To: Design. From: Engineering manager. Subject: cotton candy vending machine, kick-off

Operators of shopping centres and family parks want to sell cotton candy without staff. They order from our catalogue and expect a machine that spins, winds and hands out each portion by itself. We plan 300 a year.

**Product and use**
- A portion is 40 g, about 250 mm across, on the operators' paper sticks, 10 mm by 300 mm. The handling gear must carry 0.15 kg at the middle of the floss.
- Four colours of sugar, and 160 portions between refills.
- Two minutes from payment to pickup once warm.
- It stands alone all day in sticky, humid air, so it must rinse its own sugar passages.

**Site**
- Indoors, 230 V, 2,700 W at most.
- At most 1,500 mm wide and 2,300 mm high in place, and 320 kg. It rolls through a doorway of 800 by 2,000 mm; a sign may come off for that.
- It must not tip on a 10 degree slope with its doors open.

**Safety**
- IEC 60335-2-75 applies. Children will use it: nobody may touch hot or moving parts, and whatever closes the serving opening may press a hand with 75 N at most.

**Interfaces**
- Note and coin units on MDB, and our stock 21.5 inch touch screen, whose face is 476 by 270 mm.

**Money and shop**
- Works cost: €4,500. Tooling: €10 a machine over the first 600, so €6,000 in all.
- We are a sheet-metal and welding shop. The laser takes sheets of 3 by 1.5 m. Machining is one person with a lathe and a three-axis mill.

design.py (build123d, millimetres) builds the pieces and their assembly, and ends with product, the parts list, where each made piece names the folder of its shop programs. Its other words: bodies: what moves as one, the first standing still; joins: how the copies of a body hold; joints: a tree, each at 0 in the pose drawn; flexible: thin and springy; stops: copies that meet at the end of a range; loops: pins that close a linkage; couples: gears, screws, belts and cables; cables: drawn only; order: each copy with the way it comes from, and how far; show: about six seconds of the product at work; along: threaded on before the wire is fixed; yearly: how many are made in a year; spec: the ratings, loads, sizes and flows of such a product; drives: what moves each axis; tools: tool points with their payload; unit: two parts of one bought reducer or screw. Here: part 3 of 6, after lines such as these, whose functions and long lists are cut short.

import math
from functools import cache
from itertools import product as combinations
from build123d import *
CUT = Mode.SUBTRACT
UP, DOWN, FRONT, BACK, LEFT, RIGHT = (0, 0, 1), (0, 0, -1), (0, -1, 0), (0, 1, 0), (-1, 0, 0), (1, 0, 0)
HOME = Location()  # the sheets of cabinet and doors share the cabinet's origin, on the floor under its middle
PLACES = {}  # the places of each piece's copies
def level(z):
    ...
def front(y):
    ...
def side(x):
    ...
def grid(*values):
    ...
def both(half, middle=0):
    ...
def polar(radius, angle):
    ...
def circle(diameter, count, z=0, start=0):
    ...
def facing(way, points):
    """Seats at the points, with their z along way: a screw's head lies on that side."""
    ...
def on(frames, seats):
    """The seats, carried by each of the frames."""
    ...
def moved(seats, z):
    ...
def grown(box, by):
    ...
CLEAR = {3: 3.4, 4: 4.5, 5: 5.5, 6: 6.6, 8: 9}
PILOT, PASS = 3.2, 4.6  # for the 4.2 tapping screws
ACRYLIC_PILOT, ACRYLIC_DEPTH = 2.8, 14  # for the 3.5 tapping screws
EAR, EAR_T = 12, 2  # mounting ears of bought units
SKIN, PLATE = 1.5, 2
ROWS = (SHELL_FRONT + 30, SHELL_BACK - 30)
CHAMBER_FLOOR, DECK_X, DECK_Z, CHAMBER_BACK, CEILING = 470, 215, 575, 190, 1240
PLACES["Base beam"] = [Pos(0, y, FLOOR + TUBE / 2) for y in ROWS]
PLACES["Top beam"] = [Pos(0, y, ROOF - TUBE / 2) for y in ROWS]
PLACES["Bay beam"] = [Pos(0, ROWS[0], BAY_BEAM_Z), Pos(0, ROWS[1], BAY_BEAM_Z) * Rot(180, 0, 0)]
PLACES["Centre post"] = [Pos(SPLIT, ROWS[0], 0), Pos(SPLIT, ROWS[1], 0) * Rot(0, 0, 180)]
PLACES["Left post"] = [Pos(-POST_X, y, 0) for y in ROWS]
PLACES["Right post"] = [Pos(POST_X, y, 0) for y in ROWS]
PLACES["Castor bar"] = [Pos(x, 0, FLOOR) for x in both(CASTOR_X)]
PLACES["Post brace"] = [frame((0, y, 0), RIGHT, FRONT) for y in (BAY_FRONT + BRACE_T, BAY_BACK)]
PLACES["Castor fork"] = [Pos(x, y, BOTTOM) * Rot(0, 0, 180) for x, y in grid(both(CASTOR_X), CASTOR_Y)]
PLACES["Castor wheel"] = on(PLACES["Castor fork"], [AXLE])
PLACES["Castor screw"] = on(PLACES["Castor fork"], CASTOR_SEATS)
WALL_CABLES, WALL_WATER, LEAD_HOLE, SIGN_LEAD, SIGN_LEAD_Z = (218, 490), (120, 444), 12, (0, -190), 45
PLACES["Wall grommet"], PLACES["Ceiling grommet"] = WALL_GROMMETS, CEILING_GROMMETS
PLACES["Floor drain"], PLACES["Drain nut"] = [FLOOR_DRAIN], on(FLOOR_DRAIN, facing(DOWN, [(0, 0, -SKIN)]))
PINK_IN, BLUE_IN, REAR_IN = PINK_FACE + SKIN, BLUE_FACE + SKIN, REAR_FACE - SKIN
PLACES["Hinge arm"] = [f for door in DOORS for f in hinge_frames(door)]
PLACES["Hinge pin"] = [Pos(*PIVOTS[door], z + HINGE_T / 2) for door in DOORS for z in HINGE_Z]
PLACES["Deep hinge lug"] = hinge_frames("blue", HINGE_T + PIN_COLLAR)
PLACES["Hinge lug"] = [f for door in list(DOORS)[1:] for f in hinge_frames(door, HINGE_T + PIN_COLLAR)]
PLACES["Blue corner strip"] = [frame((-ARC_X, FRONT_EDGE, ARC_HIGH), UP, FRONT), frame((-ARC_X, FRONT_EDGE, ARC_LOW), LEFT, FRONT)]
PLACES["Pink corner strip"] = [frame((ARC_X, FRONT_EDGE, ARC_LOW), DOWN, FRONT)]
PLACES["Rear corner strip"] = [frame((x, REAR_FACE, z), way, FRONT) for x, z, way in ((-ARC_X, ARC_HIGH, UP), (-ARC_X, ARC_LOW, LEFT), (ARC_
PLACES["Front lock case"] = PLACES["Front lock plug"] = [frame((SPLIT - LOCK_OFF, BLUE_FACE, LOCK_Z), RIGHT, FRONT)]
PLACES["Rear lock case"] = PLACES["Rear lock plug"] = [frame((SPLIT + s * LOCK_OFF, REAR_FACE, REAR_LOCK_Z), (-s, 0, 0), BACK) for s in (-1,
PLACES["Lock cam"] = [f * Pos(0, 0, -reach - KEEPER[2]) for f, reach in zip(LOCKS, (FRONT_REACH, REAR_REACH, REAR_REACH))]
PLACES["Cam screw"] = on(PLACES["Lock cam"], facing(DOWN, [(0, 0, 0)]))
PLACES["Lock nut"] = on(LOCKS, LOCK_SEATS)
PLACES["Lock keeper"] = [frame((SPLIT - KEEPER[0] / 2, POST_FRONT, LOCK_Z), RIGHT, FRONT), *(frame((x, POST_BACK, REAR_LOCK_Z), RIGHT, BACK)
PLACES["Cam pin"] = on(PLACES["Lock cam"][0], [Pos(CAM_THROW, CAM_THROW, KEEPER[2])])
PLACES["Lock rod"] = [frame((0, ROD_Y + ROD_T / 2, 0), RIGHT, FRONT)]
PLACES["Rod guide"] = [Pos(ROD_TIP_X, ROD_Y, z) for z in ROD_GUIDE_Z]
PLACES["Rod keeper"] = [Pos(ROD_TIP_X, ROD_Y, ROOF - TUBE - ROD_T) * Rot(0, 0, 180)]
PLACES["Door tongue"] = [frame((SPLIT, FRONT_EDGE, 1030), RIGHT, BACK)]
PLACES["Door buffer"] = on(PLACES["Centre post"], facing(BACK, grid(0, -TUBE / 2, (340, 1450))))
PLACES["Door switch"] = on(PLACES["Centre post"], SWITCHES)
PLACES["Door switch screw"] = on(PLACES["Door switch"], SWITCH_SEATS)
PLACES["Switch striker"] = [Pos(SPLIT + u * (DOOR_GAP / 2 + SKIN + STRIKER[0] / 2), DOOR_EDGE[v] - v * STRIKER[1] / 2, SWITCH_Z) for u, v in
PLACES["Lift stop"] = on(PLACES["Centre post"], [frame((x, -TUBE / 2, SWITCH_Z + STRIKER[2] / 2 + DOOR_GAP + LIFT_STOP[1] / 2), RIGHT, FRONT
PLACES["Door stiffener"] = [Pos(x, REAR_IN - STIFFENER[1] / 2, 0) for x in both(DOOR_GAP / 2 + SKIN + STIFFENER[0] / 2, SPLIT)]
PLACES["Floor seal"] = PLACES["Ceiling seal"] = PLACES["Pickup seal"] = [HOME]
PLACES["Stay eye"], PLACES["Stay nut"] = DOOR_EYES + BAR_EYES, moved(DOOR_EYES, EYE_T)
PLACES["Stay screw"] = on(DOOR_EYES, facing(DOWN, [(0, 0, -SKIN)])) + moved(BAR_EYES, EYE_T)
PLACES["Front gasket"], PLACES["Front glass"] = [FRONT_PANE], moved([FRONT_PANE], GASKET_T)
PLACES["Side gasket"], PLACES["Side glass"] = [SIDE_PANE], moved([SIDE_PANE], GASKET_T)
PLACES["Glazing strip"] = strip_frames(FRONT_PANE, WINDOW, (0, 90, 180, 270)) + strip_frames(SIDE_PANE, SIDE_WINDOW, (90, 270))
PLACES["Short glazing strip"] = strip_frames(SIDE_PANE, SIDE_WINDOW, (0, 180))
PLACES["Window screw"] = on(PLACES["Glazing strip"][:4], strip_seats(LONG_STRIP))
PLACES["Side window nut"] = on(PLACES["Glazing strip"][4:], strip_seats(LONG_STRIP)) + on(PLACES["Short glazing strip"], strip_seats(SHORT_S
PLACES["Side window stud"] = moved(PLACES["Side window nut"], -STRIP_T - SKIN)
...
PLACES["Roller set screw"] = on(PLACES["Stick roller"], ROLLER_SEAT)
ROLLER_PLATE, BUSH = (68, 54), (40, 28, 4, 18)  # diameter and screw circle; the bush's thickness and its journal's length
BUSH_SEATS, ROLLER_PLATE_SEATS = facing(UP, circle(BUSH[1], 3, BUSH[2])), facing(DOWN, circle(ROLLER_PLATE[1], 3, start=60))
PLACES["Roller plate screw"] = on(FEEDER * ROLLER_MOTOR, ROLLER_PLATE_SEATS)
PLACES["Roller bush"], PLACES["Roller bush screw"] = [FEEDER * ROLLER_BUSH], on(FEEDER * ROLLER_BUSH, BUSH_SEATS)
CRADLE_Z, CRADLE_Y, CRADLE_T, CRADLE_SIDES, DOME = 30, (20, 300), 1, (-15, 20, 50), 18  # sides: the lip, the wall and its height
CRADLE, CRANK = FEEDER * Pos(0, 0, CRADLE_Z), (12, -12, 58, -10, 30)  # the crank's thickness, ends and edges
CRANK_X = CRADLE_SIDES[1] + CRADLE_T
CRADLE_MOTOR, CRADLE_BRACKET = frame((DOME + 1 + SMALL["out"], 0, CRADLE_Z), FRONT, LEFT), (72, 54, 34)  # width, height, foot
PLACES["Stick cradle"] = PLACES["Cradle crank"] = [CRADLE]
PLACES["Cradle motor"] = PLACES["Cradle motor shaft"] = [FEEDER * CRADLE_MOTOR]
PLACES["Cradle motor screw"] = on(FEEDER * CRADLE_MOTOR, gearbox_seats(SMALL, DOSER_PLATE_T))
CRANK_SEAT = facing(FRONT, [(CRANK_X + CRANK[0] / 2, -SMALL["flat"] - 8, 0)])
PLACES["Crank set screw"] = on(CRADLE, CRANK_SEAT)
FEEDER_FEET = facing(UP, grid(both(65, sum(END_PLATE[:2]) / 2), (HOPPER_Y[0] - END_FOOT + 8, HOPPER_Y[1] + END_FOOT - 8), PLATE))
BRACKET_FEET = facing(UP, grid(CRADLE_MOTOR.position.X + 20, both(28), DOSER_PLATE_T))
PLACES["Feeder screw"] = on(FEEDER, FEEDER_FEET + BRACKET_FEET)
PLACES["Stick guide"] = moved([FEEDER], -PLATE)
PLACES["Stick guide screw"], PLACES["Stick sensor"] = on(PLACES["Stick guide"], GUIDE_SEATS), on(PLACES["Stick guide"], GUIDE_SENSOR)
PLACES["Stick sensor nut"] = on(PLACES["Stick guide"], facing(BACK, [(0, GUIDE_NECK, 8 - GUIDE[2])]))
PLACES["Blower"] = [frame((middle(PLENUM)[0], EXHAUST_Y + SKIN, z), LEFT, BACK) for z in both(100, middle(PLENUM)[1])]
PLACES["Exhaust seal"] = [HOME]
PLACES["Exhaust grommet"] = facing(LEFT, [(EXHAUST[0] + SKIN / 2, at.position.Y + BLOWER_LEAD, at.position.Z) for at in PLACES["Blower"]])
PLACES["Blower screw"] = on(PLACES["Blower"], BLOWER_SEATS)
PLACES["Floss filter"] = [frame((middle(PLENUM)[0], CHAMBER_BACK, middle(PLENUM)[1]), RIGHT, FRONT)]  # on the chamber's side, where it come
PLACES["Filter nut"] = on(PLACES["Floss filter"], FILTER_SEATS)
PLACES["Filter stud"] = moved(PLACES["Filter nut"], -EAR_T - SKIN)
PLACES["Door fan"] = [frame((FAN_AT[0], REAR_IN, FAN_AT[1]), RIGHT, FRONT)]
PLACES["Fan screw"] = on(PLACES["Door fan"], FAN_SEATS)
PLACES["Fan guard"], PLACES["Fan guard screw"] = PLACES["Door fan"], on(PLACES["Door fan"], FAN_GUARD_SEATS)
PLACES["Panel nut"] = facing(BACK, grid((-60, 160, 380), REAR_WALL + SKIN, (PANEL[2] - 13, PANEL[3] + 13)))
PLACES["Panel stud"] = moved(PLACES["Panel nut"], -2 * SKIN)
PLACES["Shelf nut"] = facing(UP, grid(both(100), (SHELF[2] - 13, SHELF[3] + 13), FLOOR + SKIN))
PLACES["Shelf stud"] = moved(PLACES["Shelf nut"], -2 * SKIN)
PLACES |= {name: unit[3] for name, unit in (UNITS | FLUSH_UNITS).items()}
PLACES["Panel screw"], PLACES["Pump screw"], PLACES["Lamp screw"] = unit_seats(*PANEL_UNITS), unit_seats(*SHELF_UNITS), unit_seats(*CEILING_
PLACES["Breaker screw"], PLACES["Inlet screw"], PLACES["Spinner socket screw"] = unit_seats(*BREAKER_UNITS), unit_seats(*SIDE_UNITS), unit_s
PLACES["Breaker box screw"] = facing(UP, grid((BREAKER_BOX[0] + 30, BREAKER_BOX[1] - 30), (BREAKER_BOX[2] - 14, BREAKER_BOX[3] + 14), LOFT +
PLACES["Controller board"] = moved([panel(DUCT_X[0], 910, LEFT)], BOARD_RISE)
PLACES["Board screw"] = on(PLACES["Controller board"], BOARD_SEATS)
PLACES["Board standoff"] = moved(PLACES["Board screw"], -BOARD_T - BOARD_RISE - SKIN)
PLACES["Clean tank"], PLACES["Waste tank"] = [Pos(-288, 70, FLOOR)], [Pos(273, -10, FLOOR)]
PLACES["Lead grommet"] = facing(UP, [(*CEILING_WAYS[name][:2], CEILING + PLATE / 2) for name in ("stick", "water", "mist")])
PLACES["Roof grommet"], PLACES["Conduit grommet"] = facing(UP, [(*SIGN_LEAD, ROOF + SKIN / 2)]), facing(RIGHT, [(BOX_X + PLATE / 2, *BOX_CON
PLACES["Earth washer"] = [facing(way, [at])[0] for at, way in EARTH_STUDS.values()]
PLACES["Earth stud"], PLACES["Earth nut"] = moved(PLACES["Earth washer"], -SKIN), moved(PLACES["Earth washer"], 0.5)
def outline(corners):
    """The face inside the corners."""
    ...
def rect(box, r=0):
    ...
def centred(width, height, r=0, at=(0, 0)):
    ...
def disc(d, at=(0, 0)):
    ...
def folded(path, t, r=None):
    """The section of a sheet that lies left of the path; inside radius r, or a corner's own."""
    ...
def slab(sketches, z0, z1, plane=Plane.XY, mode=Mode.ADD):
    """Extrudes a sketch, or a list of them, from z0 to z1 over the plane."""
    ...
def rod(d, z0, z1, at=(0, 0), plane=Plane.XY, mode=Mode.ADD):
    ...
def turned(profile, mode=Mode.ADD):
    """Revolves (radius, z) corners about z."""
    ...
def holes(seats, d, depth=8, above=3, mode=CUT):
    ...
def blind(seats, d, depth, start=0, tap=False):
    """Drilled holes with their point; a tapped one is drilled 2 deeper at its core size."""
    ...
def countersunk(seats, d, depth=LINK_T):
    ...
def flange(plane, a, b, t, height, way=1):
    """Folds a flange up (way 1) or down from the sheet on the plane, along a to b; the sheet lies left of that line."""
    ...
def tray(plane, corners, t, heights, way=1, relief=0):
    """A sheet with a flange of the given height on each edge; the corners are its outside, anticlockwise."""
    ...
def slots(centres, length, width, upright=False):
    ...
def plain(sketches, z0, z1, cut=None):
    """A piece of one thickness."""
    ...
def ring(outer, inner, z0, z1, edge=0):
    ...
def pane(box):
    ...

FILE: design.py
def make_note_acceptor():
    w, h = NOTE_BEZEL
    with BuildPart() as p:
        slab(centred(NOTE_STUDS[0] + 14, NOTE_STUDS[1] + 14, 3), -SKIN - EAR_T, -SKIN)
        slab(rect((-43, 43, -170, 50), 3), -100, -SKIN)
        slab([(-h / 2, -SKIN), (h / 2, -SKIN), (h / 2, 24, 2), (h / 2 - 14, 24, 2), (h / 2 - 36, 10), (-h / 2, 6, 2)], -w / 2, w / 2, Plane.YZ)
        slab(centred(74, 3, at=(0, 8)), -30, 24, mode=CUT)
        holes(NOTE_SEATS, CLEAR[4])
    return p.part


def make_coin_acceptor():
    with BuildPart() as p:
        slab(centred(*COIN_PLATE, 4), 0, 4)
        slab(centred(*COIN_BODY), -105, 0)
        slab([centred(14, 42, 3, (-8, 26)), centred(22, 40, 3, (-6, -30))], 4, 9)  # coin mouth and return cup
        rod(14, 4, 12, (14, 26))
        slab([centred(3.5, 32, at=(-8, 26)), centred(14, 32, 2, (-6, -30))], -20, 9, mode=CUT)
        holes(COIN_SEATS, 4, SKIN, 8, Mode.ADD)
    return p.part


def make_cash_box():
    w, h, d = CASH_BOX
    with BuildPart() as p:
        slab(centred(w + 32, 20, 2, (0, 40)), -SKIN - EAR_T, -SKIN)
        slab(centred(w, h, 3), -SKIN - d, -SKIN)
        slab(centred(w - 3, h - 3, 2), 1.5 - SKIN - d, -SKIN - 1.5, mode=CUT)
        slab(centred(30, 10, at=(0, h / 2)), -75, -25, mode=CUT)
        holes(CASH_SEATS, CLEAR[4])
    return p.part


# ================================================================ hatch
HATCH_PANEL_HOLES = on(PLACES["Hatch panel"][0].inverse(), moved(PLACES["Belt clamp screw"], -11))


def make_hatch_panel():
    x0, x1, z0, z1 = HATCH_PANEL
    with BuildPart() as p:
        slab([(x0, z0, 3), (x1, z0, 3), (x1, z1, HATCH_R), (x0, z1, HATCH_R)], 0, HATCH_T)
        holes(HATCH_PANEL_HOLES, 3)
    return p.part


def make_safety_edge():
    length, height = SAFETY_EDGE
    with BuildPart() as p:
        slab([(-height / 2, 0, HATCH_T / 2), (height / 2, 0), (height / 2, HATCH_T), (-height / 2, HATCH_T, HATCH_T / 2)], *both(length / 2), Plane.YZ)
    return p.part


def make_hatch_switch():
    return plain(disc(HATCH_SWITCH[0]), -HATCH_SWITCH[1], 0)


def rail_section():
    h, channel, wall, foot = RAIL
    return [(-channel, 0), (foot, 0), (foot, wall), (0, wall), (0, h), (-channel, h), (-channel, h - wall), (-wall, h - wall), (-wall, wall), (-channel, wall)]


def make_hatch_rail():
    with BuildPart() as p:
        slab(rail_section(), *both((RAIL_Z[1] - RAIL_Z[0]) / 2))
        holes(RAIL_SEATS, CLEAR[4])
    return p.part


def make_hatch_stop():
    return plain(centred(*HATCH_STOP), 0, HATCH_STOP[1])


def make_hatch_drive_bracket():
    x0, web, x1, z0, z1 = HATCH_BRACKET
    with BuildPart() as p:
        slab(folded([(x0, BRACKET_Y), (web, BRACKET_Y), (web, BLUE_IN), (x1, BLUE_IN)], PLATE), z0, z1)
        holes([HATCH_MOTOR], 9)
        holes(PLACES["Hatch motor screw"], CLEAR[3])
        slab(slots([(BELT_X, PULLEY_Z[0])], CLEAR[5] + BELT_TAKE_UP, CLEAR[5], True), 0, PLATE, front(BRACKET_Y + PLATE), CUT)
        holes(PLACES["Hatch sensor"], 5)
        holes(PLACES["Hatch switch"], HATCH_SWITCH[0])
        holes(PLACES["Hatch drive nut"], CLEAR[4])
    return p.part


def make_belt_clamp():
    a, b, c, d = CLAMP_X
    inner, outer, floor = BELT_X - GT2[0], BELT_X - GT2[1], BELT_Y - GT2[2] / 2
    shape = [(a, HATCH_Y), (b, HATCH_Y), (b, HATCH_Y + 3), (c, HATCH_Y + 3), (c, HATCH_Y), (d, HATCH_Y), (d, CLAMP_BACK, 1), (inner, CLAMP_BACK, -0.5), (inner, floor), (outer, floor), (outer, CLAMP_BACK, -0.5), (a, CLAMP_BACK, 1)]
    with BuildPart() as p:
        slab(shape, 0, CLAMP_H)
        slab([centred(1.2, 1, at=(inner, z)) for z in range(2, CLAMP_H, 2)], 0, GT2[2], front(floor + GT2[2]))  # teeth that mesh with the belt's
        holes(CLAMP_SEATS, CLEAR[3], 11)
        holes(CLAMP_SEATS, 6.2, 0)
        holes(CLAMP_MAGNET, HATCH_MAGNET[0] + 0.1, 0, HATCH_MAGNET[1])
    return p.part


def d_shaft(d, flat, z0, z1, start):
    """A motor's shaft with its flat toward +x, from start on."""
    rod(d, z0, z1)
    slab(rect((flat, d, -d, d)), start, z1, mode=CUT)


def make_hatch_motor():
    with BuildPart() as p:
        slab(rect((-16, 16, -13, 33), 2), -22, 0)
        rod(24, -68, -33, (0, -12.5), Plane.XZ)
        rod(6.1, -15, 0, mode=CUT)
        holes(WORM_SEATS, 3, PLATE + 7, 0)
    return p.part


def make_hatch_motor_shaft():
    with BuildPart() as p:
        rod(6, -15, 21)
        slab(rect((-4, -2.5, -3, 3)), 4, 21, mode=CUT)
    return p.part


def flanged_wheel(bore, r, half, rim):
    turned([(bore / 2, -half - 1), (rim, -half - 1), (rim, -half), (r, -half), (r, half), (rim, half), (rim, half + 1), (bore / 2, half + 1)])


def make_hatch_pulley():
    with BuildPart() as p:
        flanged_wheel(6, GT2[0], 3.5, 11.5)
        turned(rect((3, 9, 4.5, 10.5)))
        rod(3, -9, 0, (0, 7.5), Plane.YZ, CUT)
    return p.part


def make_hatch_idler():
    with BuildPart() as p:
        flanged_wheel(8.1, GT2[0], 3.5, 11.5)
    return p.part

def make_hatch_idler_hub():
    with BuildPart() as p:
        turned([(2.6, PLATE - BELT_RISE), (6, PLATE - BELT_RISE), (6, -4.6), (4, -4.6), (4, 5), (2.6, 5)])
    return p.part


def belt(centres, inner, outer, z0, z1):
    return plain(rect((-outer, outer, -outer, centres + outer), outer), z0, z1, rect((-inner, inner, -inner, centres + inner), inner))


# ================================================================ signs
def make_sign_body():
    with BuildPart() as p:
        slab(SIGN_OUTLINE, 0, SIGN_T)
        slab(rect(SIGN_ROOM, 30), 0, SIGN_T, mode=CUT)
        blind(SIGN_SEATS, ACRYLIC_PILOT, ACRYLIC_DEPTH, SKIN)
    return p.part


def make_sign_face():
    return plain(SIGN_OUTLINE, 0, SIGN_FACE_T)


def make_sign_back():
    with BuildPart() as p:
        slab(SIGN_OUTLINE, -SKIN, 0)
        rod(10, -SKIN, 0, (SIGN_LEAD[0], SIGN_LEAD_Z), mode=CUT)
        holes(SIGN_SEATS, PASS)
    return p.part


def make_sign_lamp():
    return plain(rect(grown(SIGN_ROOM, -8), 25), 0, 3)


def make_sign_star():
    return plain([(*polar(52 if k % 2 else 118, 90 + 36 * k), 10) for k in range(10)], 0, PLAQUE_T)


def make_lilac_drop():
    return plain([(-40, -52, 30), (40, -52, 30), (32, 25, 60), (0, 72, 6), (-32, 25, 60)], 0, PLAQUE_T)


def make_sign_cloud():
    with BuildPart() as p:
        slab([centred(116, 36, 18, (0, -10)), disc(50, (-18, 6)), disc(44, (20, 4))], 0, PLAQUE_T)
    return p.part


def make_sign_foot():
    w, depth, height = FOOT
    with BuildPart() as p:
        slab(folded([(0, height), (0, 0), (depth, 0)], FOOT_T), -w / 2, w / 2, Plane.YZ)
        holes(FOOT_SEATS, CLEAR[6])
    return p.part


def make_light_box_body():
    with BuildPart() as p:
        slab(centred(*LIGHT_BOX_SIZE, LIGHT_BOX_R), 0, SIGN_T)
        slab(rect(grown(pane(LIGHT_BOX), -LIGHT_BOX_RIM), LIGHT_BOX_R - LIGHT_BOX_RIM), 0, SIGN_T, mode=CUT)
        blind(LIGHT_BOX_SEATS, ACRYLIC_PILOT, ACRYLIC_DEPTH, SKIN)
    return p.part


def make_light_box_face():
    return plain(rect(grown(pane(LIGHT_BOX), -4), LIGHT_BOX_R - 4), 0, SIGN_FACE_T)


def make_light_box_lamp():
    return plain(rect(grown(pane(LIGHT_BOX), -LIGHT_BOX_RIM - 8), 25), 0, 3)


# ================================================================ arm
def carrier_features(joint, x=0):
    """On the link that carries a joint's drive: the seats of bearing and seal, the gearbox screws, the stop pin and the home sensor."""
    size, at = JOINTS[joint], Pos(x, 0, 0)
    rod(BEARINGS[size["bearing"]][1], 0, SEAT, (x, 0), mode=CUT)
    rod(size["spacer"] + 2.5, 0, LINK_T, (x, 0), mode=CUT)
    rod(size["seal"][0], LINK_T - size["seal"][1], LINK_T, (x, 0), mode=CUT)
    countersunk(on(at, gearbox_seats(size)), size["bolt"])
    holes(on(at, stop_seats(joint)), stop_bore(joint), 0, LINK_T)
    holes(on(at, sensor_seat(size)), 5)


def stop_arc(joint):
    return 180 - RANGE[joint][1], RANGE[joint][1] - RANGE[joint][0]


def root_features(joint):
    """On the link that a joint moves: the driving square, the stop groove and the magnet's pocket."""
    size, (start, sweep) = JOINTS[joint], stop_arc(joint)
    slab(centred(size["square"], size["square"]), 0, LINK_T, mode=CUT)
    if size is SMALL:
        with BuildSketch() as groove:
            SlotArc(Edge.make_three_point_arc(*(polar(STOP_R, start + sweep * k / 2) for k in range(3))), STOP_GROOVE[0])
        extrude(groove.sketch, amount=STOP_GROOVE[1], dir=UP, mode=CUT)
    holes(magnet_seat(size), 4.1, 0, 2)


def link(length, moved_by, carries):
    x0, x1, half = length - PAD[0] / 2, length + PAD[0] / 2, PAD[1] / 2
    edge = [(-ROOT_R, -ROOT_R, ROOT_R), (ROOT_R, -ROOT_R, 100), (x0, -NECK, 4), (x0, -half, 6), (x1, -half, PAD_R)]
    with BuildPart() as p:
        slab(edge + [(x, -y, r) for x, y, r in edge[::-1]], 0, LINK_T)
        root_features(moved_by)
        holes(moved(CAP_SEATS, LINK_T - CAP_H + 2), 3)
        carrier_features(carries, length)
        holes(on(Pos(length, 0, 0), POD_SEATS), 3, POD_WALL + LINK_T)
    return p.part


def make_base_plate():
    with BuildPart() as p:
        slab(centred(*BASE_PLATE, 6), 0, LINK_T)
        carrier_features("shoulder")
        countersunk(BASE_SEATS, 5)
    return p.part


def make_upper_link():
    return link(UPPER_LENGTH, "shoulder", "elbow")


def make_forearm():
    return link(FORE_LENGTH, "elbow", "wrist")


def hand_outline(r, end):
    return [(-r, -r, r), (end, -r, 3), (end, r, 3), (-r, r, r)]


def make_wrist_plate():
    with BuildPart() as p:
        slab(hand_outline(HAND_R, HAND_END), 0, LINK_T)
        root_features("wrist")
        countersunk(BLOCK_SEATS, 3)
        holes(moved(HOOD_SEATS, 2 - HOOD_H), 3)
        rod(HAND_BUSH, 0, LINK_T, HAND_CABLE, mode=CUT)
    return p.part


def housing(size):
    """The shoulder's bearings go in from the front; the small joints have one at each side of a land."""
    r, back, room, seat = size["housing"] / 2, -size["length"], size["collar"] / 2 + 0.75, (BEARINGS[size["bearing"]][1] - SEAT_GRIP) / 2
    (first, second), pilot = bearing_heights(size), back + size["pilot_h"] + 0.5
    bore = [(seat, second), (room, second), (room, pilot)] if size is LARGE else [(seat, first), (room, first), (room, first - JOINT_SLEEVE + 0.5), (seat, first - JOINT_SLEEVE + 0.5), (seat, pilot)]
    with BuildPart() as p:
        turned([(r, back, -0.5), (r, 0, -0.5), (seat, 0, -0.3), *bore, (size["pilot"] / 2, pilot), (size["pilot"] / 2, back, -0.3)])
        holes(gearbox_seats(size, 0), CLEAR[size["bolt"]], size["length"])
    return p.part


def make_shoulder_housing():
    return housing(LARGE)


def make_joint_housing():
    return housing(SMALL)


def shaft(size):
    bore, (key, _, depth), (back, run_out, relief) = BEARINGS[size["bearing"]][0], size["key"], keyway(size)
    shoulder, end = bearing_heights(size)[1], LAYER + LINK_T - 0.5
    r, collar, land = bore / 2 + 0.005, size["collar"] / 2, size["spacer"] / 2
    with BuildPart() as p:
        turned([(0, back), (collar, back, -0.5), (collar, shoulder - 1), (land, shoulder - 1), (land, shoulder), (r, shoulder), (r, end, -0.5), (0, end)])
        blind(facing(DOWN, [(0, 0, back)]), size["shaft"], size["out"] - size["pilot_h"] + 0.5)
        blind(facing(UP, [(0, 0, end)]), size["end"], 10, tap=True)
        slab(Face(disc(2 * bore).outer_wire(), [outline(centred(size["square"] - 0.03, size["square"] - 0.03)).outer_wire()]), LAYER - 0.5, end, mode=CUT)
        slab(rect((0, size["shaft"] / 2 + depth, *both(key / 2))), back, run_out, mode=CUT)
        rod(relief, 0, collar, (0, run_out), Plane.YZ, CUT)
    return p.part


def make_shoulder_shaft():
    return shaft(LARGE)


def make_joint_shaft():
    return shaft(SMALL)


def spacer(size):
    return ring(size["spacer"], BEARINGS[size["bearing"]][0] + 0.1, 0, LAYER - SEAT, 0.2)


def make_shoulder_spacer():
    return spacer(LARGE)


def make_joint_spacer():
    return spacer(SMALL)


def make_joint_sleeve():
    return ring(SMALL["spacer"], BEARINGS["6801"][0] + 0.1, 0, JOINT_SLEEVE, 0.2)


def lip_seal(bore, outside, width):
    r = bore / 2
    with BuildPart() as p:
        turned([(r + 1.5, 0), (outside / 2, 0), (outside / 2, width), (r + 1, width), (r, width - 1.5), (r, width - 2), (r + 1.5, width - 1)])
    return p.part


def gearbox(size, length):
    with BuildPart() as p:
        turned([(0, -length), (size["case"] / 2, -length), (size["case"] / 2, 0, -0.5), (size["pilot"] / 2 - 0.01, 0), (size["pilot"] / 2 - 0.01, size["pilot_h"]), (0, size["pilot_h"])])
        holes(gearbox_seats(size, 0), size["bolt"], 10, 0)
        rod(size["shaft"] + 0.1, -length, size["pilot_h"], mode=CUT)
        rod(size["case"] - 8, 4 - length, -12, mode=CUT)
    return p.part


def gearbox_output(size, length):
    key, key_length, depth = size["key"]
    with BuildPart() as p:
        rod(size["shaft"] - 0.02, -13, size["out"])
        slab(centred(key_length, key - 0.02, key / 2 - 0.01, (size["pilot_h"] + 2 + key_length / 2, 0)), 0, size["shaft"] / 2 + depth - 0.15, Plane((0, 0, 0), x_dir=UP, z_dir=RIGHT))
        rod(size["case"] - 9, 10 - length, -12)  # planet carrier
    return p.part


def stepper(square, z0, z1):
    slab(centred(square, square, -square / 8), z0, z1)
    rod(square * 0.6, z0 + 5, z1 - 5, mode=CUT)
    rod(5.1, z0, z1, mode=CUT)


def joint_motor(joint):
    gears, square, length, _ = MOTORS[joint]
    with BuildPart() as p:
        stepper(square, -gears - length, -gears)
    return p.part


def joint_rotor(joint):
    gears, square, length, _ = MOTORS[joint]
    with BuildPart() as p:
        rod(5, -gears - length, 9.5 - gears)
        rod(square * 0.6 - 0.4, 5 - gears - length, -gears - 5)
    return p.part


def joint_encoder(joint):
    gears, square, length, brake = MOTORS[joint]
    back = -gears - length - brake
    return plain(centred(square - 10, square - 12, 8), back - ENCODER_LENGTH, back)


def joint_brake(joint):
    gears, square, length, brake = MOTORS[joint]
    return plain(disc(square - 2), -gears - length - brake, -gears - length)


def make_hall_sensor():
    return plain(disc(5), -20, 0)


def make_home_sensor():
    with BuildPart() as p:
        turned([(0, -20), (3.25, -20), (3.25, -LINK_T), (2.5, -LINK_T), (2.5, 0), (0, 0)])
    return p.part


def make_cable_bush():
    return ring(HAND_BUSH + 0.3, 5, 0, LINK_T)


def make_pivot_cap():
    r = CAP / 2
    with BuildPart() as p:
        turned([(8, 0), (r, 0), (r - 0.5, CAP_H, 2.5), (0, CAP_H), (0, CAP_H - 2), (8, CAP_H - 2, 2)])
        holes(CAP_SEATS, CLEAR[3])
        holes(CAP_SEATS, 6.2, 0)
    return p.part


def pod_sections(wall):
    return [level(-depth + wall * (depth == POD_ROWS[-1][0])) * outline(centred(w - 2 * wall, h - 2 * wall, r - wall)) for depth, w, h, r in POD_ROWS]


def pod_body(wall):
    """The pod's outside, or the room a wall's thickness within it. The screws lie at the foot of two flutes."""
    end, (w, h, length) = -POD_ROWS[-1][0], POD_NOSE
    with BuildPart() as p:
        loft(pod_sections(wall), ruled=True)
        for s in (-1, 1):
            flute = ((end, wall), (-POD_ROWS[1][0] / 2, wall - 0.9), (0 if wall else -POD_WALL, wall - 1.4))
            loft([level(z) * outline(centred(23 + 2 * more, 9.6 + 2 * more, 4.5 + more, (s * (POD_BOSS + 7), 0))) for z, more in flute], ruled=True, mode=CUT)
        loft([level(z) * outline(centred(w - 2 * less, h - 2 * less, h / 2 - 0.2 - less)) for z, less in ((end + wall, wall - 0.1), (end - length, wall + 0.2))], ruled=True)
    return p.part


def make_drive_pod():
    skin, room = pod_body(0), pod_body(POD_WALL)
    with BuildPart() as p:
        add(skin)
        add(room, mode=CUT)
        holes(POD_SEATS, CLEAR[3], POD_WALL, 0)
    return p.part


BLOCK_TAPS = [s for y, way in ((-BLOCK / 2, FRONT), (BLOCK / 2, BACK)) for s in facing(way, grid(both(BLOCK_SCREW_V), y, BLOCK_LENGTH / 2))]


def make_spindle_block():
    outside = BEARINGS["6800"][1]
    with BuildPart() as p:
        slab(centred(BLOCK, BLOCK, -2), 0, BLOCK_LENGTH)
        rod(NEMA14[1], 0, 2.5, mode=CUT)
        rod(outside - 0.01, 0, SOCKET_AT, mode=CUT)
        rod(16, 0, BLOCK_LENGTH, mode=CUT)
        countersunk(TWIRL_SEATS, 3, BLOCK_LENGTH)
        blind(BLOCK_TAPS, 3, 6, tap=True)
        rod(4, 0, BLOCK, (0, SPINDLE_SCREW_Z), Plane.YZ, CUT)  # for the set screw's key
    return p.part


def make_twirl_motor():
    with BuildPart() as p:
        stepper(35, -36, 0)
        turned(rect((2.55, NEMA14[1] / 2 - 0.01, 0, 2)))
        holes(moved(TWIRL_SEATS, -BLOCK_LENGTH), 3, 5, 0)
    return p.part


def make_twirl_rotor():
    with BuildPart() as p:
        d_shaft(4.98, 2, -36, 16, 3)
        rod(20.6, -31, -5)
    return p.part


def make_spindle():
    bore, _, width, land = BEARINGS["6800"]
    (back, shoulder), journal, end, tail = TWIRL_BEARINGS, bore / 2 + 0.005, SOCKET_AT + SOCKET_TAIL[1] - 1, SOCKET_TAIL[0] / 2 - 0.01
    with BuildPart() as p:
        turned([(0, back), (journal, back, -0.3), (journal, back + width), (land / 2, back + width), (land / 2, shoulder), (journal, shoulder), (journal, SOCKET_AT - 0.2, -0.3),
                (tail, SOCKET_AT - 0.2), (tail, end, -0.4), (0, end)])
        blind(facing(DOWN, [(0, 0, back)]), 5, 14.5)
        rod(3, 0, land, (0, SPINDLE_SCREW_Z), Plane.YZ, CUT)
        slab(rect((-5, 5, -5, -3)), SOCKET_AT + 8, end, mode=CUT)
    return p.part


def make_stick_socket():
    r, flare, nose, (width, start, step, end) = SOCKET_D / 2, SOCKET_FLARE[0] / 2, 6.25, SPRING_WINDOW
    mouth = SOCKET_LENGTH - SOCKET_FLARE[1]
    with BuildPart() as p:
        turned([(SOCKET_TAIL[0] / 2, 0), (nose, 0, -0.3), (nose, 5.5), (r, 5.5, -0.5), (r, mouth), (flare, mouth + 3), (flare, SOCKET_LENGTH, -0.4), (flare - 1.5, SOCKET_LENGTH),
                (STICK_BORE / 2, SOCKET_LENGTH - 16), (STICK_BORE / 2, SOCKET_TAIL[1] + 2), (SOCKET_TAIL[0] / 2, SOCKET_TAIL[1] + 2)])
        slab(rect((-width / 2, width / 2, start, end), 2), -r, -SPRING_SEAT, Plane.XZ, CUT)
        slab(rect((-width / 2, width / 2, step, end), 2), -r, -2, Plane.XZ, CUT)
        rod(4, 0, r, (0, SPRING_SCREW_Z), Plane.XZ, CUT)
        rod(3, -r, 0, (0, SPRING_SCREW_Z), Plane.XZ, CUT)
    return p.part


def make_grip_spring():
    path = [(SPRING_SEAT, SPRING_WINDOW[1] + 1), (SPRING_SEAT, SPRING_WINDOW[2] + 1.5), SPRING_NOSE, (6.2, SPRING_WINDOW[3] - 1)]
    with BuildPart() as p:
        slab(folded(path[::-1], SPRING_T, 2.5), -SPRING_W / 2, SPRING_W / 2, Plane.YZ)
        rod(3.2, -SOCKET_D, 0, (0, SPRING_SCREW_Z), Plane.XZ, CUT)
    return p.part


def cover_body(wall, mode):
    """A barrel along the stick with a domed back, over straight skirts."""
    r, axis, end = HAND_R - wall, LINK_T + BLOCK / 2, HAND_END - wall
    quarter = outline([(-r, 0), (end, 0), (end, r, 4 - wall), (-r, r, r)])
    revolve(level(axis) * quarter, Axis((0, 0, axis), RIGHT), 180, mode=mode)
    slab([(-r, -r, r), (end, -r, 4 - wall), (end, r, 4 - wall), (-r, r, r)], LINK_T, axis, mode=mode)


def make_spindle_cover():
    axis = LINK_T + BLOCK / 2
    with BuildPart() as p:
        cover_body(0, Mode.ADD)
        cover_body(POD_WALL, CUT)
        slab(centred(10, 2 * BLOCK_SCREW_V + 10, 4, (BLOCK_SCREW_X, 0)), LINK_T + BLOCK, LINK_T + BLOCK + 6.5)
        holes(COVER_SEATS, CLEAR[3], 3, 0)
        holes(COVER_SEATS, 6.2, 0, 10)
        slab([(-8, 0), (8, 0), (8, axis + 8, 8), (-8, axis + 8, 8)], HAND_END - POD_WALL - 1, HAND_END, Plane.YZ, CUT)
    return p.part


def make_cable_hood():
    with BuildPart() as p:
        slab(rect(HOOD, 6), -HOOD_H, 0)
        fillet(p.edges().group_by(Axis.Z)[0], 3)
        rod(CONDUIT + 6, -HOOD_H - 5, -HOOD_H, HOOD_CABLE)
        slab(rect((HOOD[0] + POD_WALL, HOOD[1] - POD_WALL, HOOD[2] + 14, HOOD[3] - 1.5), 4), POD_WALL - HOOD_H, 0, mode=CUT)
        rod(CONDUIT + 1, -HOOD_H - 5, 0, HOOD_CABLE, mode=CUT)
        holes(HOOD_SEATS, CLEAR[3], HOOD_H)
        holes(HOOD_SEATS, 6.2, 0)
    return p.part


# ================================================================ blade
def make_shaping_blade():
    (length, width), (end, shank), (low, high, reach) = BLADE_SIZE, BLADE_SHANK, NOZZLE_TAB
    (start, depth), (heel, foot), fold = BLADE_RIB, BLADE_FOOT, -2 * PLATE
    edge = [(0, 0, 2), (0, -width, 26), (length - 24, -width, 10), (length - 12, low, 4), (length, low), (length, high), (length - 3, high, 1.5), (length - 3, -shank, 1.5)]
    back = [(heel - 8, -shank, 4), (heel, -foot, 4), (end, -foot, 3), (end, fold), (start, fold), (start, fold - 3, 1.4), (start - 3, fold - 3, 1.4), (start - 3, 0, 2)]
    with BuildPart() as p:
        slab(edge + back, 0, PLATE)
        flange(Plane.XY, (end, fold), (start, fold), PLATE, depth)
        fillet([e for e in p.edges().group_by(Axis.Z)[-1] if e.length < 2 * PLATE], 8)
        flange(Plane.XY, (length, low), (length, high), PLATE, reach)
        holes(BLADE_SEATS, CLEAR[4])
        holes([BLADE.inverse() * NOZZLE], 8.4, PLATE)
    return p.part

def make_blade_hanger():
    x0, x1, low, foot = HANGER
    y = STICK_Y + PLATE / 2
    with BuildPart() as p:
        slab(folded([(y + foot, CEILING), (y, CEILING), (y, low)], HANGER_T), x0, x1, Plane.YZ)
        holes(PLACES["Blade screw"], 4)
        holes(PLACES["Hanger screw"], PASS)
    return p.part


def make_mist_nozzle():
    with BuildPart() as p:
        turned([(0.5, -14), (2, -14), (4, -10), (4, 0), (7, 0), (7, 16), (9, 16), (9, 20), (5, 20), (5, 30), (0.5, 30)])
    return p.part


# ================================================================ spinner and well
def make_well_rim():
    with BuildPart() as p:
        turned(rect((MOUTH_D / 2, RIM_D / 2, 0, PLATE)))
        holes(RIM_SEATS, CLEAR[4])
    return p.part


def make_well_skirt():
    return ring(SKIRT_D, SKIRT_D - 2 * SLEEVE_T, DECK_Z + SKIN - RIM_Z, 0)


def make_outer_sleeve():
    return ring(MOUTH_D + 2 * SLEEVE_T, MOUTH_D, -SLEEVE_H, 0)


def make_inner_sleeve():
    return ring(INNER_SLEEVE[0] + 2 * SLEEVE_T, INNER_SLEEVE[0], 0, INNER_SLEEVE[1])


RAIL_HOLES = facing(UP, [(0, STICK_Y + y, RAIL_BAR[1]) for y in MOUNT_Y])


def make_spinner_rail():
    with BuildPart() as p:
        slab(rect((*both(RAIL_BAR[0] / 2), ROWS[0] - 10, ROWS[1] + 10)), 0, RAIL_BAR[1])
        holes(RAIL_HOLES, 6)
    return p.part


def make_ejector():
    """Sugar is drawn in from the right, air comes from the front, rinse water from the left; air dries the passage after each rinse."""
    (w, h), (water, sugar, air) = EJECTOR, EJECTOR_PORTS.values()
    tip = SPINDLE_TAIL + MODULE_T + GUARD_H + SEAL_HOUSING + 5
    with BuildPart() as p:
        slab(centred(w, w, -3), -h, 0)
        rod(LIP_SEAL[0] - 0.05, 0, 2)
        rod(7, 0, tip)
        rod(14, 0, w / 2 + 14, (0, sugar), Plane.YZ)
        rod(8, -w / 2 - 10, 0, (0, water), Plane.YZ)
        rod(8, 0, w / 2 + 10, (0, air), Plane.XZ)
        rod(6, air - 2, tip, mode=CUT)
        rod(10, 0, w, (0, sugar), Plane.YZ, CUT)
        rod(3, -w, 0, (0, water), Plane.YZ, CUT)
        rod(4, 0, w, (0, air), Plane.XZ, CUT)
        holes(EJECTOR_SEATS, 4, SKIN + 9, 0)
    return p.part


def make_seal_housing():
    pilot, seat = BEARINGS["6201"][0] / 2 + 0.1, LIP_SEAL[0] / 2
    with BuildPart() as p:
        turned([(pilot, 0, -0.5), (pilot, -SEAL_DEPTH), (seat, -SEAL_DEPTH), (seat, -SEAL_HOUSING, -0.4), (EJECTOR[0] / 2, -SEAL_HOUSING, -0.5), (EJECTOR[0] / 2, 0, -0.5)])
        holes(EJECTOR_SEATS, CLEAR[4], SKIN + SEAL_HOUSING)
    return p.part


def make_funnel_bracket():
    rail = RAIL_X - FUNNEL_AT[0]
    with BuildPart() as p:
        slab(folded([(rail + 5, -FUNNEL_RISE), (-38, -FUNNEL_RISE), (-38, 0), (28, 0)], MODULE_T), -28, 28, Plane.XZ)
        rod(FUNNEL_SEAT, 0, MODULE_T, mode=CUT)
    return p.part


def make_sugar_funnel():
    r = FUNNEL_SEAT / 2
    with BuildPart() as p:
        turned(folded([(7, -32), (7, MODULE_T - r + 7), (50, MODULE_T + 50 - r), (50, 62)], 0.8, 0.01))
    return p.part


def make_rubber_mount():
    with BuildPart() as p:
        rod(MOUNT[0], 0, MOUNT[1])
        rod(6, -RAIL_BAR[1], MOUNT[1] + 12)
    return p.part


def make_module_plate():
    with BuildPart() as p:
        slab(rect(MODULE_PLATE, 10), -MODULE_T, 0)
        rod(HOUSING_SPIGOT + 0.2, -MODULE_T, 0, mode=CUT)
        for centres, d in (([(0, BELT_CENTRES - 1)], NEMA23[1] + 0.4), (grid(both(NEMA23[0] / 2), both(NEMA23[0] / 2, BELT_CENTRES - 1)), CLEAR[5])):
            slab(slots(centres, d + BELT_TAKE_UP, d, True), -MODULE_T, 0, mode=CUT)
        holes(HOUSING_SEATS, CLEAR[5])
        holes(MOUNT_SEATS, CLEAR[6])
        holes(on(MODULE.inverse(), PLACES["Spinner socket screw"] + PLACES["Guard screw"]), 4)
    return p.part


def make_belt_guard():
    """A trough under belt and pulleys, which carries the ejector; its wide screw holes let the seal housing find the spindle."""
    half, y0, y1 = GUARD
    left = [(-half - GUARD_EAR, -SKIN), (-half, -SKIN), (-half, -GUARD_H)]
    with BuildPart() as p:
        slab(folded(left + [(-x, z) for x, z in left[::-1]], SKIN), -y1, -y0, Plane.XZ)
        for s, y in ((1, y0), (-1, y1)):
            flange(level(-GUARD_H), (s * (4 - half), y), (s * (half - 4), y), SKIN, GUARD_H - 2)
        rod(16, -GUARD_H, 0, mode=CUT)
        holes(moved(EJECTOR_SEATS, -GUARD_H), CLEAR[4])
        holes(GUARD_SEATS, CLEAR[5])
    return p.part


def make_spinner_housing():
    (d, h), (flange_d, flange_h), seat = HOUSING, HOUSING_FLANGE, (BEARINGS["6201"][1] - SEAT_GRIP) / 2
    with BuildPart() as p:
        turned([(HOUSING_LIP / 2, -MODULE_T), (HOUSING_SPIGOT / 2, -MODULE_T, -0.5), (HOUSING_SPIGOT / 2, 0), (flange_d / 2, 0, -0.5), (flange_d / 2, flange_h, -0.5),
                (d / 2, flange_h, 1), (d / 2, h, -0.5), (seat, h, -0.5), (seat, LOW_BEARING), (HOUSING_LIP / 2, LOW_BEARING)])
        holes(HOUSING_SEATS, 5, MODULE_T + flange_h)
        blind(moved(on(Pos(0, 0, h), HEATER_PLATE_SEATS), -HEATER_T), 4, 9, tap=True)
    return p.part


BEARING_SPAN = HIGH_BEARING - LOW_BEARING - BEARINGS["6201"][2]


def make_outer_bearing_spacer():
    return ring(BEARINGS["6201"][1] - 0.2, HOUSING_LIP, 0, BEARING_SPAN, 0.3)


def make_inner_bearing_spacer():
    return ring(SPINDLE_NECK, BEARINGS["6201"][0] + 0.1, 0, BEARING_SPAN, 0.3)


def make_pulley_spacer():
    return ring(SPINDLE_NECK, BEARINGS["6201"][0] + 0.1, 0, LOW_BEARING - PULLEY_TOP, 0.3)


SPINDLE_TAPS = moved(on(Pos(0, 0, CUP_Z), CUP_SEATS), CUP_ROOM[1] - CUP[1])


def make_spinner_spindle():
    r, neck, (flange_d, flange_h), low = BEARINGS["6201"][0] / 2 + 0.005, SPINDLE_NECK / 2, SPINDLE_FLANGE, SPINDLE_TAIL
    with BuildPart() as p:
        turned([(SPINDLE_BORE / 2, low), (r, low, -0.5), (r, HOUSING[1]), (neck, HOUSING[1]), (neck, CUP_Z - flange_h, 2), (flange_d / 2, CUP_Z - flange_h, -0.5),
                (flange_d / 2, CUP_Z, -0.5), (neck - 0.01, CUP_Z), (neck - 0.01, CUP_Z + 4, -0.5), (SPINDLE_BORE / 2, CUP_Z + 4)])
        holes(SPINDLE_TAPS, 5, flange_h, 0)
    return p.part


def htd_pulley(bore):
    with BuildPart() as p:
        turned([(bore / 2, -PULLEY_H), (13, -PULLEY_H), (13, -12), (18, -12), (18, -11), (HTD[0], -11), (HTD[0], -1), (18, -1), (18, 0), (bore / 2, 0)])
        rod(4, 0, 13, (0, PULLEY_SCREW_Z), Plane.YZ, CUT)
    return p.part


def make_spinner_motor():
    with BuildPart() as p:
        slab(centred(57, 57, -2), 0, 10)
        rod(57, 10, 115)
        rod(NEMA23[1], -1.6, 0)
        rod(8.1, -2, 110, mode=CUT)
        rod(30, 15, 95, mode=CUT)
        holes(MOTOR_SEATS, 5, MODULE_T + 10, 0)
    return p.part


def make_spinner_rotor():
    with BuildPart() as p:
        rod(7.98, PULLEY_TOP - PULLEY_H, 110)
        rod(29, 15, 95)
        slab(rect((3.5, 5, -4, 4)), PULLEY_TOP - PULLEY_H, -8, mode=CUT)
    return p.part


def make_heater_plate():
    with BuildPart() as p:
        rod(HEATER[0] + 6, 0, HEATER_T)
        slab([[polar(40, a - 16), polar(100, a - 6), polar(100, a + 6), polar(40, a + 16)] for a in (30, 150, 270)], 0, HEATER_T)
        rod(INNER_SLEEVE[0], 0, HEATER_T, mode=Mode.INTERSECT)
        rod(HOUSING_LIP, 0, HEATER_T, mode=CUT)
        holes(HEATER_PLATE_SEATS + HEATER_SEATS, CLEAR[4])
    return p.part


def make_ring_heater():
    """A potted induction coil under and round the cup: only the cup gets hot, so stray sugar finds nothing that glows."""
    outer, inner, h = HEATER
    top, lip, wall = CUP_Z - HOUSING[1] - HEATER_GAP, CUP_Z - HOUSING[1] + HEATER_LIP, CUP[0] / 2 + HEATER_GAP
    with BuildPart() as p:
        turned([(inner / 2, top - h), (outer / 2, top - h), (outer / 2, lip, -4), (wall, lip), (wall, top), (inner / 2, top)])
        holes(HEATER_SEATS, 12, top - h, -HEATER_T, Mode.ADD)  # feet
        slab(rect((-outer / 2 - 10, 2 - outer / 2, -12, 12)), top - h, top - 4)  # terminals, thermocouple and cut-out
        holes(HEATER_SEATS, 4, HEATER_T + 9, 0)
    return p.part


def make_head_cup():
    (d, h), (room, depth) = CUP, CUP_ROOM
    with BuildPart() as p:
        turned([(SPINDLE_NECK / 2, 0), (d / 2, 0, -0.5), (d / 2, h), (room / 2, h), (room / 2, h - depth, 2), (SPINDLE_NECK / 2, h - depth)])
        holes(CUP_SEATS, CLEAR[5])
        blind(moved(LID_SEATS, h - LID_T), 4, 8, tap=True)
        with Locations(Pos(0, 0, h)):
            with PolarLocations(LID_PCD / 2, LID_SCREWS, 180 / LID_SCREWS):
                Box(14, EXIT[0], 2 * EXIT[1], mode=CUT)  # the threads leave through these grooves
    return p.part


VENT_SEATS = facing(UP, circle(LID_VENTS[0], 6, LID_T))


def make_head_lid():
    with BuildPart() as p:
        turned([(CLEAR[5] / 2, 0), (CUP[0] / 2, 0), (CUP[0] / 2, LID_T, -0.3), (CLEAR[5] / 2, LID_T)])
        holes(LID_SEATS, LID_HOLE)
        holes(VENT_SEATS, LID_VENTS[1])
    return p.part


def make_sugar_deflector():
    """Its cone and disc throw the sugar to the cup's wall; only air turns back over the disc to the lid's vents."""
    d, h, gap, hub = DEFLECTOR
    with BuildPart() as p:
        turned([(0, -h), (2, -h), (hub / 2, -gap - 2), (d / 2, -gap - 2), (d / 2, -gap), (hub / 2, -gap), (hub / 2, 0, -0.3), (0, 0)])
        blind([HOME], 5, 7.5, tap=True)
    return p.part


def make_drip_tray():
    """Its four corners are welded tight; they are drawn open."""
    with BuildPart() as p:
        tray(level(TRAY_Z), rect(TRAY), TRAY_T, TRAY_H * 2)
        rod(STUB[0] - 2 * STUB[1], TRAY_Z, TRAY_Z + TRAY_T, DRAIN, mode=CUT)
        holes(PLACES["Tray screw"], PASS)
    return p.part


def make_hose_stub():
    return ring(STUB[0], STUB[0] - 2 * STUB[1], -STUB[2], 0)


# ================================================================ sugar dosers
DOSER_BORES = moved(DOSERS, DOSER_PLATE_T + DOSER_BLOCK[1])
DOSER_INLETS = facing(UP, grid(DOSER_X, -DOSER_BLOCK[1] / 2, DOSER_Z + DOSER_BLOCK[2]))
DOSER_TAPS = moved(STAND_SEATS, -PLATE) + moved(MOTOR_PLATE_SEATS, -DOSER_PLATE_T) + moved(CHUTE_SEATS, -SKIN)


def make_doser_block():
    w, depth, h = DOSER_BLOCK
    with BuildPart() as p:
        slab(rect((-w / 2, w / 2, -depth, 0)), DOSER_Z, DOSER_Z + h)
        holes(DOSER_BORES, DOSER_BORE, depth)
        blind(DOSER_INLETS, INLET, INLET_DEPTH)
        blind(DOSER_TAPS, 4, 10, tap=True)
    return p.part


def make_doser_stand():
    half = DOSER_BLOCK[0] / 2
    path = [(half + STAND_FOOT, PLATE), (half, PLATE), (half, DOSER_Z), (-half, DOSER_Z), (-half, PLATE), (-half - STAND_FOOT, PLATE)]
    with BuildPart() as p:
        slab(folded(path, PLATE), 2, DOSER_BLOCK[1] - 2, Plane.XZ)
        holes(STAND_SEATS, CLEAR[4])
        holes(STAND_FEET, PASS)
    return p.part


def make_doser_motor_plate():
    with BuildPart() as p:
        slab(centred(DOSER_BLOCK[0], DOSER_BLOCK[2], 3, (0, DOSER_AXIS)), DOSER_BLOCK[1], DOSER_BLOCK[1] + DOSER_PLATE_T, Plane.XZ)
        holes(DOSERS, SMALL["pilot"] + 0.2)
        countersunk(DOSER_MOTOR_SEATS, 3)
        holes(MOTOR_PLATE_SEATS, CLEAR[4])
    return p.part


def make_chute_plate():
    top, z1, bottom, z0, _ = CHUTE
    high = DOSER_Z + DOSER_BLOCK[2]
    with BuildPart() as p:
        slab([(-bottom - 4, z0 - 4), (bottom + 4, z0 - 4), (top + 4, z1 - 4), (top + 4, high, 5), (-top - 4, high, 5), (-top - 4, z1 - 4)], -SKIN, 0, Plane.XZ)
        holes(DOSER_BORES, DOSER_BORE + 1.5)
        holes(CHUTE_SEATS, CLEAR[4])
    return p.part


def make_sugar_chute():
    top, z1, bottom, z0, depth = CHUTE
    with BuildPart() as p:
        tray(front(SKIN + depth), [(-bottom, z0), (bottom, z0), (top, z1), (-top, z1)], CHUTE_T, (depth, depth, 0, depth), relief=1)
        holes([Pos(CHUTE_OUTLET)], STUB[0] - 2 * STUB[1], 1, CHUTE_T)
    return p.part


def make_auger():
    """A right-handed screw with a square groove, which starts in a relief behind the journal."""
    d, core, length = AUGER
    start = AUGER_JOURNAL + AUGER_LEAD
    with BuildPart() as p:
        turned([(0, 0), (d / 2, 0, -0.5), (d / 2, AUGER_JOURNAL), (core / 2 - 0.1, AUGER_JOURNAL), (core / 2 - 0.1, start + 3), (d / 2, start + 3), (d / 2, length), (0, length)])
        section = Plane.XZ * outline(rect((core / 2, d / 2 + 1, 0, AUGER_GROOVE)))
        groove = Solid.sweep(section, Wire(Edge.make_helix(AUGER_LEAD, AUGER_LEAD, d / 2)), is_frenet=True)
        for z in range(AUGER_JOURNAL + 2, length + AUGER_LEAD, AUGER_LEAD):
            add(Pos(0, 0, z) * groove, mode=CUT)
        blind(facing(DOWN, [(0, 0, 0)]), SMALL["shaft"], 18)
        rod(4, 0, d, (0, AUGER_SEAT[0].position.Z), Plane.YZ, CUT)
    return p.part


def make_gearmotor():
    with BuildPart() as p:
        turned([(4.05, -12), (4.05, SMALL["pilot_h"]), (SMALL["pilot"] / 2, SMALL["pilot_h"]), (SMALL["pilot"] / 2, 0), (SMALL["case"] / 2, 0), (SMALL["case"] / 2, -36), (17, -36), (17, -82, 2), (0, -82), (0, -12)])
        holes(gearbox_seats(SMALL, 0), 3, 8, 0)
    return p.part


def make_gearmotor_shaft():
    with BuildPart() as p:
        d_shaft(SMALL["shaft"] - 0.02, SMALL["flat"], -12, SMALL["out"], 5)
    return p.part


def canister_sections(wall):
    w, depth, h = CANISTER
    return [level(z) * outline(centred(a - 2 * wall, b - 2 * wall, 14 - wall)) for z, a, b in ((CANISTER_FOOT[2] + wall, 40, 60), (56, w, depth), (h - wall, w, depth))]


def slide_outline(play, travel=0):
    """The slide with the ears that stop it, or the way that it runs in."""
    half, start, end = SLIDE[0] / 2 + play, *SLIDE[1:3]
    right = [(half + 4, start), (half + 4, start + 6 + travel), (half, start + 6 + travel), (half, end)]
    return right + [(-x, y) for x, y in right[::-1]]

def make_sugar_canister():
    top, foot = CANISTER[2], CANISTER_FOOT[2]
    with BuildPart() as p:
        loft(canister_sections(0), ruled=True)
        slab(centred(*CANISTER_FOOT[:2], 6), 0, foot)
        rod(INLET - 0.3, -8, 0)
        rod(46, top, top + 9, (0, 45))
        loft(canister_sections(1.5), ruled=True, mode=CUT)
        rod(INLET - 3, -8, foot + 2, mode=CUT)
        rod(42, top - 2, top + 9, (0, 45), mode=CUT)
        slab(slide_outline(0.1, SLIDE_TRAVEL), SLIDE[3], SLIDE[4] + 0.1, mode=CUT)
    return p.part


def make_canister_slide():
    width, _, end, low, high = SLIDE
    with BuildPart() as p:
        slab(slide_outline(0), low, high)
        slab(rect((*both(width / 2), end - 2, end)), low, high + 14)
        rod(INLET - 3, low, high, mode=CUT)
    return p.part


def make_canister_cap():
    top = CANISTER[2]
    with BuildPart() as p:
        rod(50, top + 1, top + 11, (0, 45))
        rod(46, top + 1, top + 9, (0, 45), mode=CUT)
    return p.part


# ================================================================ stick feeder
def hopper_wall(path):
    with BuildPart() as p:
        slab(folded(path, SKIN), 0, HOPPER_Y[1] - HOPPER_Y[0], front(HOPPER_Y[1]))
    return p.part


def make_right_hopper_wall():
    """Its lower edge wipes off the sticks that lie on the one in the notches."""
    return hopper_wall(RIGHT_WALL)


def make_left_hopper_wall():
    return hopper_wall(LEFT_WALL)


def make_stick_ramp():
    return hopper_wall(RAMP)


def end_plate(y, way):
    """An end of the hopper, with its foot folded outward."""
    left, right, top = END_PLATE
    slab([(left, 2 * PLATE), (right, 2 * PLATE), (right, top, 3), (left, top, 3)], 0, way * PLATE, front(y))
    flange(front(y), (left, 2 * PLATE), (right, 2 * PLATE), PLATE, END_FOOT, way)
    holes(FEEDER_FEET, PASS)


def make_front_end_plate():
    with BuildPart() as p:
        end_plate(HOPPER_Y[0], 1)
        holes(moved([ROLLER_MOTOR], DOSER_PLATE_T), SMALL["pilot"])
        holes(on(ROLLER_MOTOR, ROLLER_PLATE_SEATS), PILOT)
    return p.part


def make_roller_motor_plate():
    with BuildPart() as p:
        turned(rect((SMALL["pilot"] / 2 + 0.1, ROLLER_PLATE[0] / 2, 0, DOSER_PLATE_T)))
        countersunk(gearbox_seats(SMALL, DOSER_PLATE_T), 3)
        holes(ROLLER_PLATE_SEATS, PASS)
    return p.part


def make_rear_end_plate():
    with BuildPart() as p:
        end_plate(HOPPER_Y[1], -1)
        holes([ROLLER_BUSH], SMALL["shaft"] + 0.5)
        holes(on(ROLLER_BUSH, BUSH_SEATS), PILOT)
    return p.part


ROLLER_BORES = facing(DOWN, [(0, 0, 0)]) + facing(UP, [(0, 0, ROLLER_LENGTH)])


def make_stick_roller():
    r = ROLLER_SHAFT / 2
    with BuildPart() as p:
        turned([(0, 0), (r, 0, -0.5), (r, ROLLER_LENGTH, -0.5), (0, ROLLER_LENGTH)])
        blind(ROLLER_BORES, SMALL["shaft"], 18)
        rod(4, 0, r, (0, ROLLER_SEAT[0].position.Z), Plane.YZ, CUT)
    return p.part


def make_roller_disc():
    """The four are welded on with a bar in their notches."""
    r = DISC[0] / 2
    with BuildPart() as p:
        turned(rect((ROLLER_SHAFT / 2 + 0.05, r, *both(DISC[1] / 2))))
        slab(rect((r - NOTCH[1], r + 2, *both(NOTCH[0] / 2)), 1), *both(DISC[1] / 2), mode=CUT)
    return p.part


def make_roller_bush():
    (d, _, t, length), journal = BUSH, SMALL["shaft"] / 2 - 0.1
    with BuildPart() as p:
        turned([(0, -length), (journal, -length, -0.8), (journal, 0), (d / 2, 0), (d / 2, t), (0, t)])
        holes(BUSH_SEATS, PASS, t)
    return p.part


def make_stick_cradle():
    """A stick in its vee points at the pivot."""
    (lip, wall, height), depth = CRADLE_SIDES, STICK[0] / math.sqrt(2)
    with BuildPart() as p:
        slab(folded([(wall, height), (wall, wall - depth), (0, -depth), (lip, -lip - depth)], CRADLE_T), 0, CRADLE_Y[1] - CRADLE_Y[0], front(CRADLE_Y[1]))
    return p.part


def make_cradle_crank():
    with BuildPart() as p:
        slab(rect(CRANK[1:]), 0, CRANK[0], side(CRANK_X))
        rod(SMALL["shaft"], 0, CRANK[0], plane=side(CRANK_X), mode=CUT)
        holes(CRANK_SEAT, 4, -CRANK_SEAT[0].position.Y)
    return p.part


def make_cradle_bracket():
    (width, height, foot), x = CRADLE_BRACKET, CRADLE_MOTOR.position.X - DOSER_PLATE_T
    with BuildPart() as p:
        slab(folded([(x, height), (x, 0), (x + foot, 0)], DOSER_PLATE_T), *both(width / 2), Plane.XZ)
        holes([CRADLE_MOTOR], SMALL["pilot"] + 0.2, 0, DOSER_PLATE_T)
        countersunk(on(CRADLE_MOTOR, gearbox_seats(SMALL, DOSER_PLATE_T)), 3, DOSER_PLATE_T)
        holes(BRACKET_FEET, PASS)
    return p.part
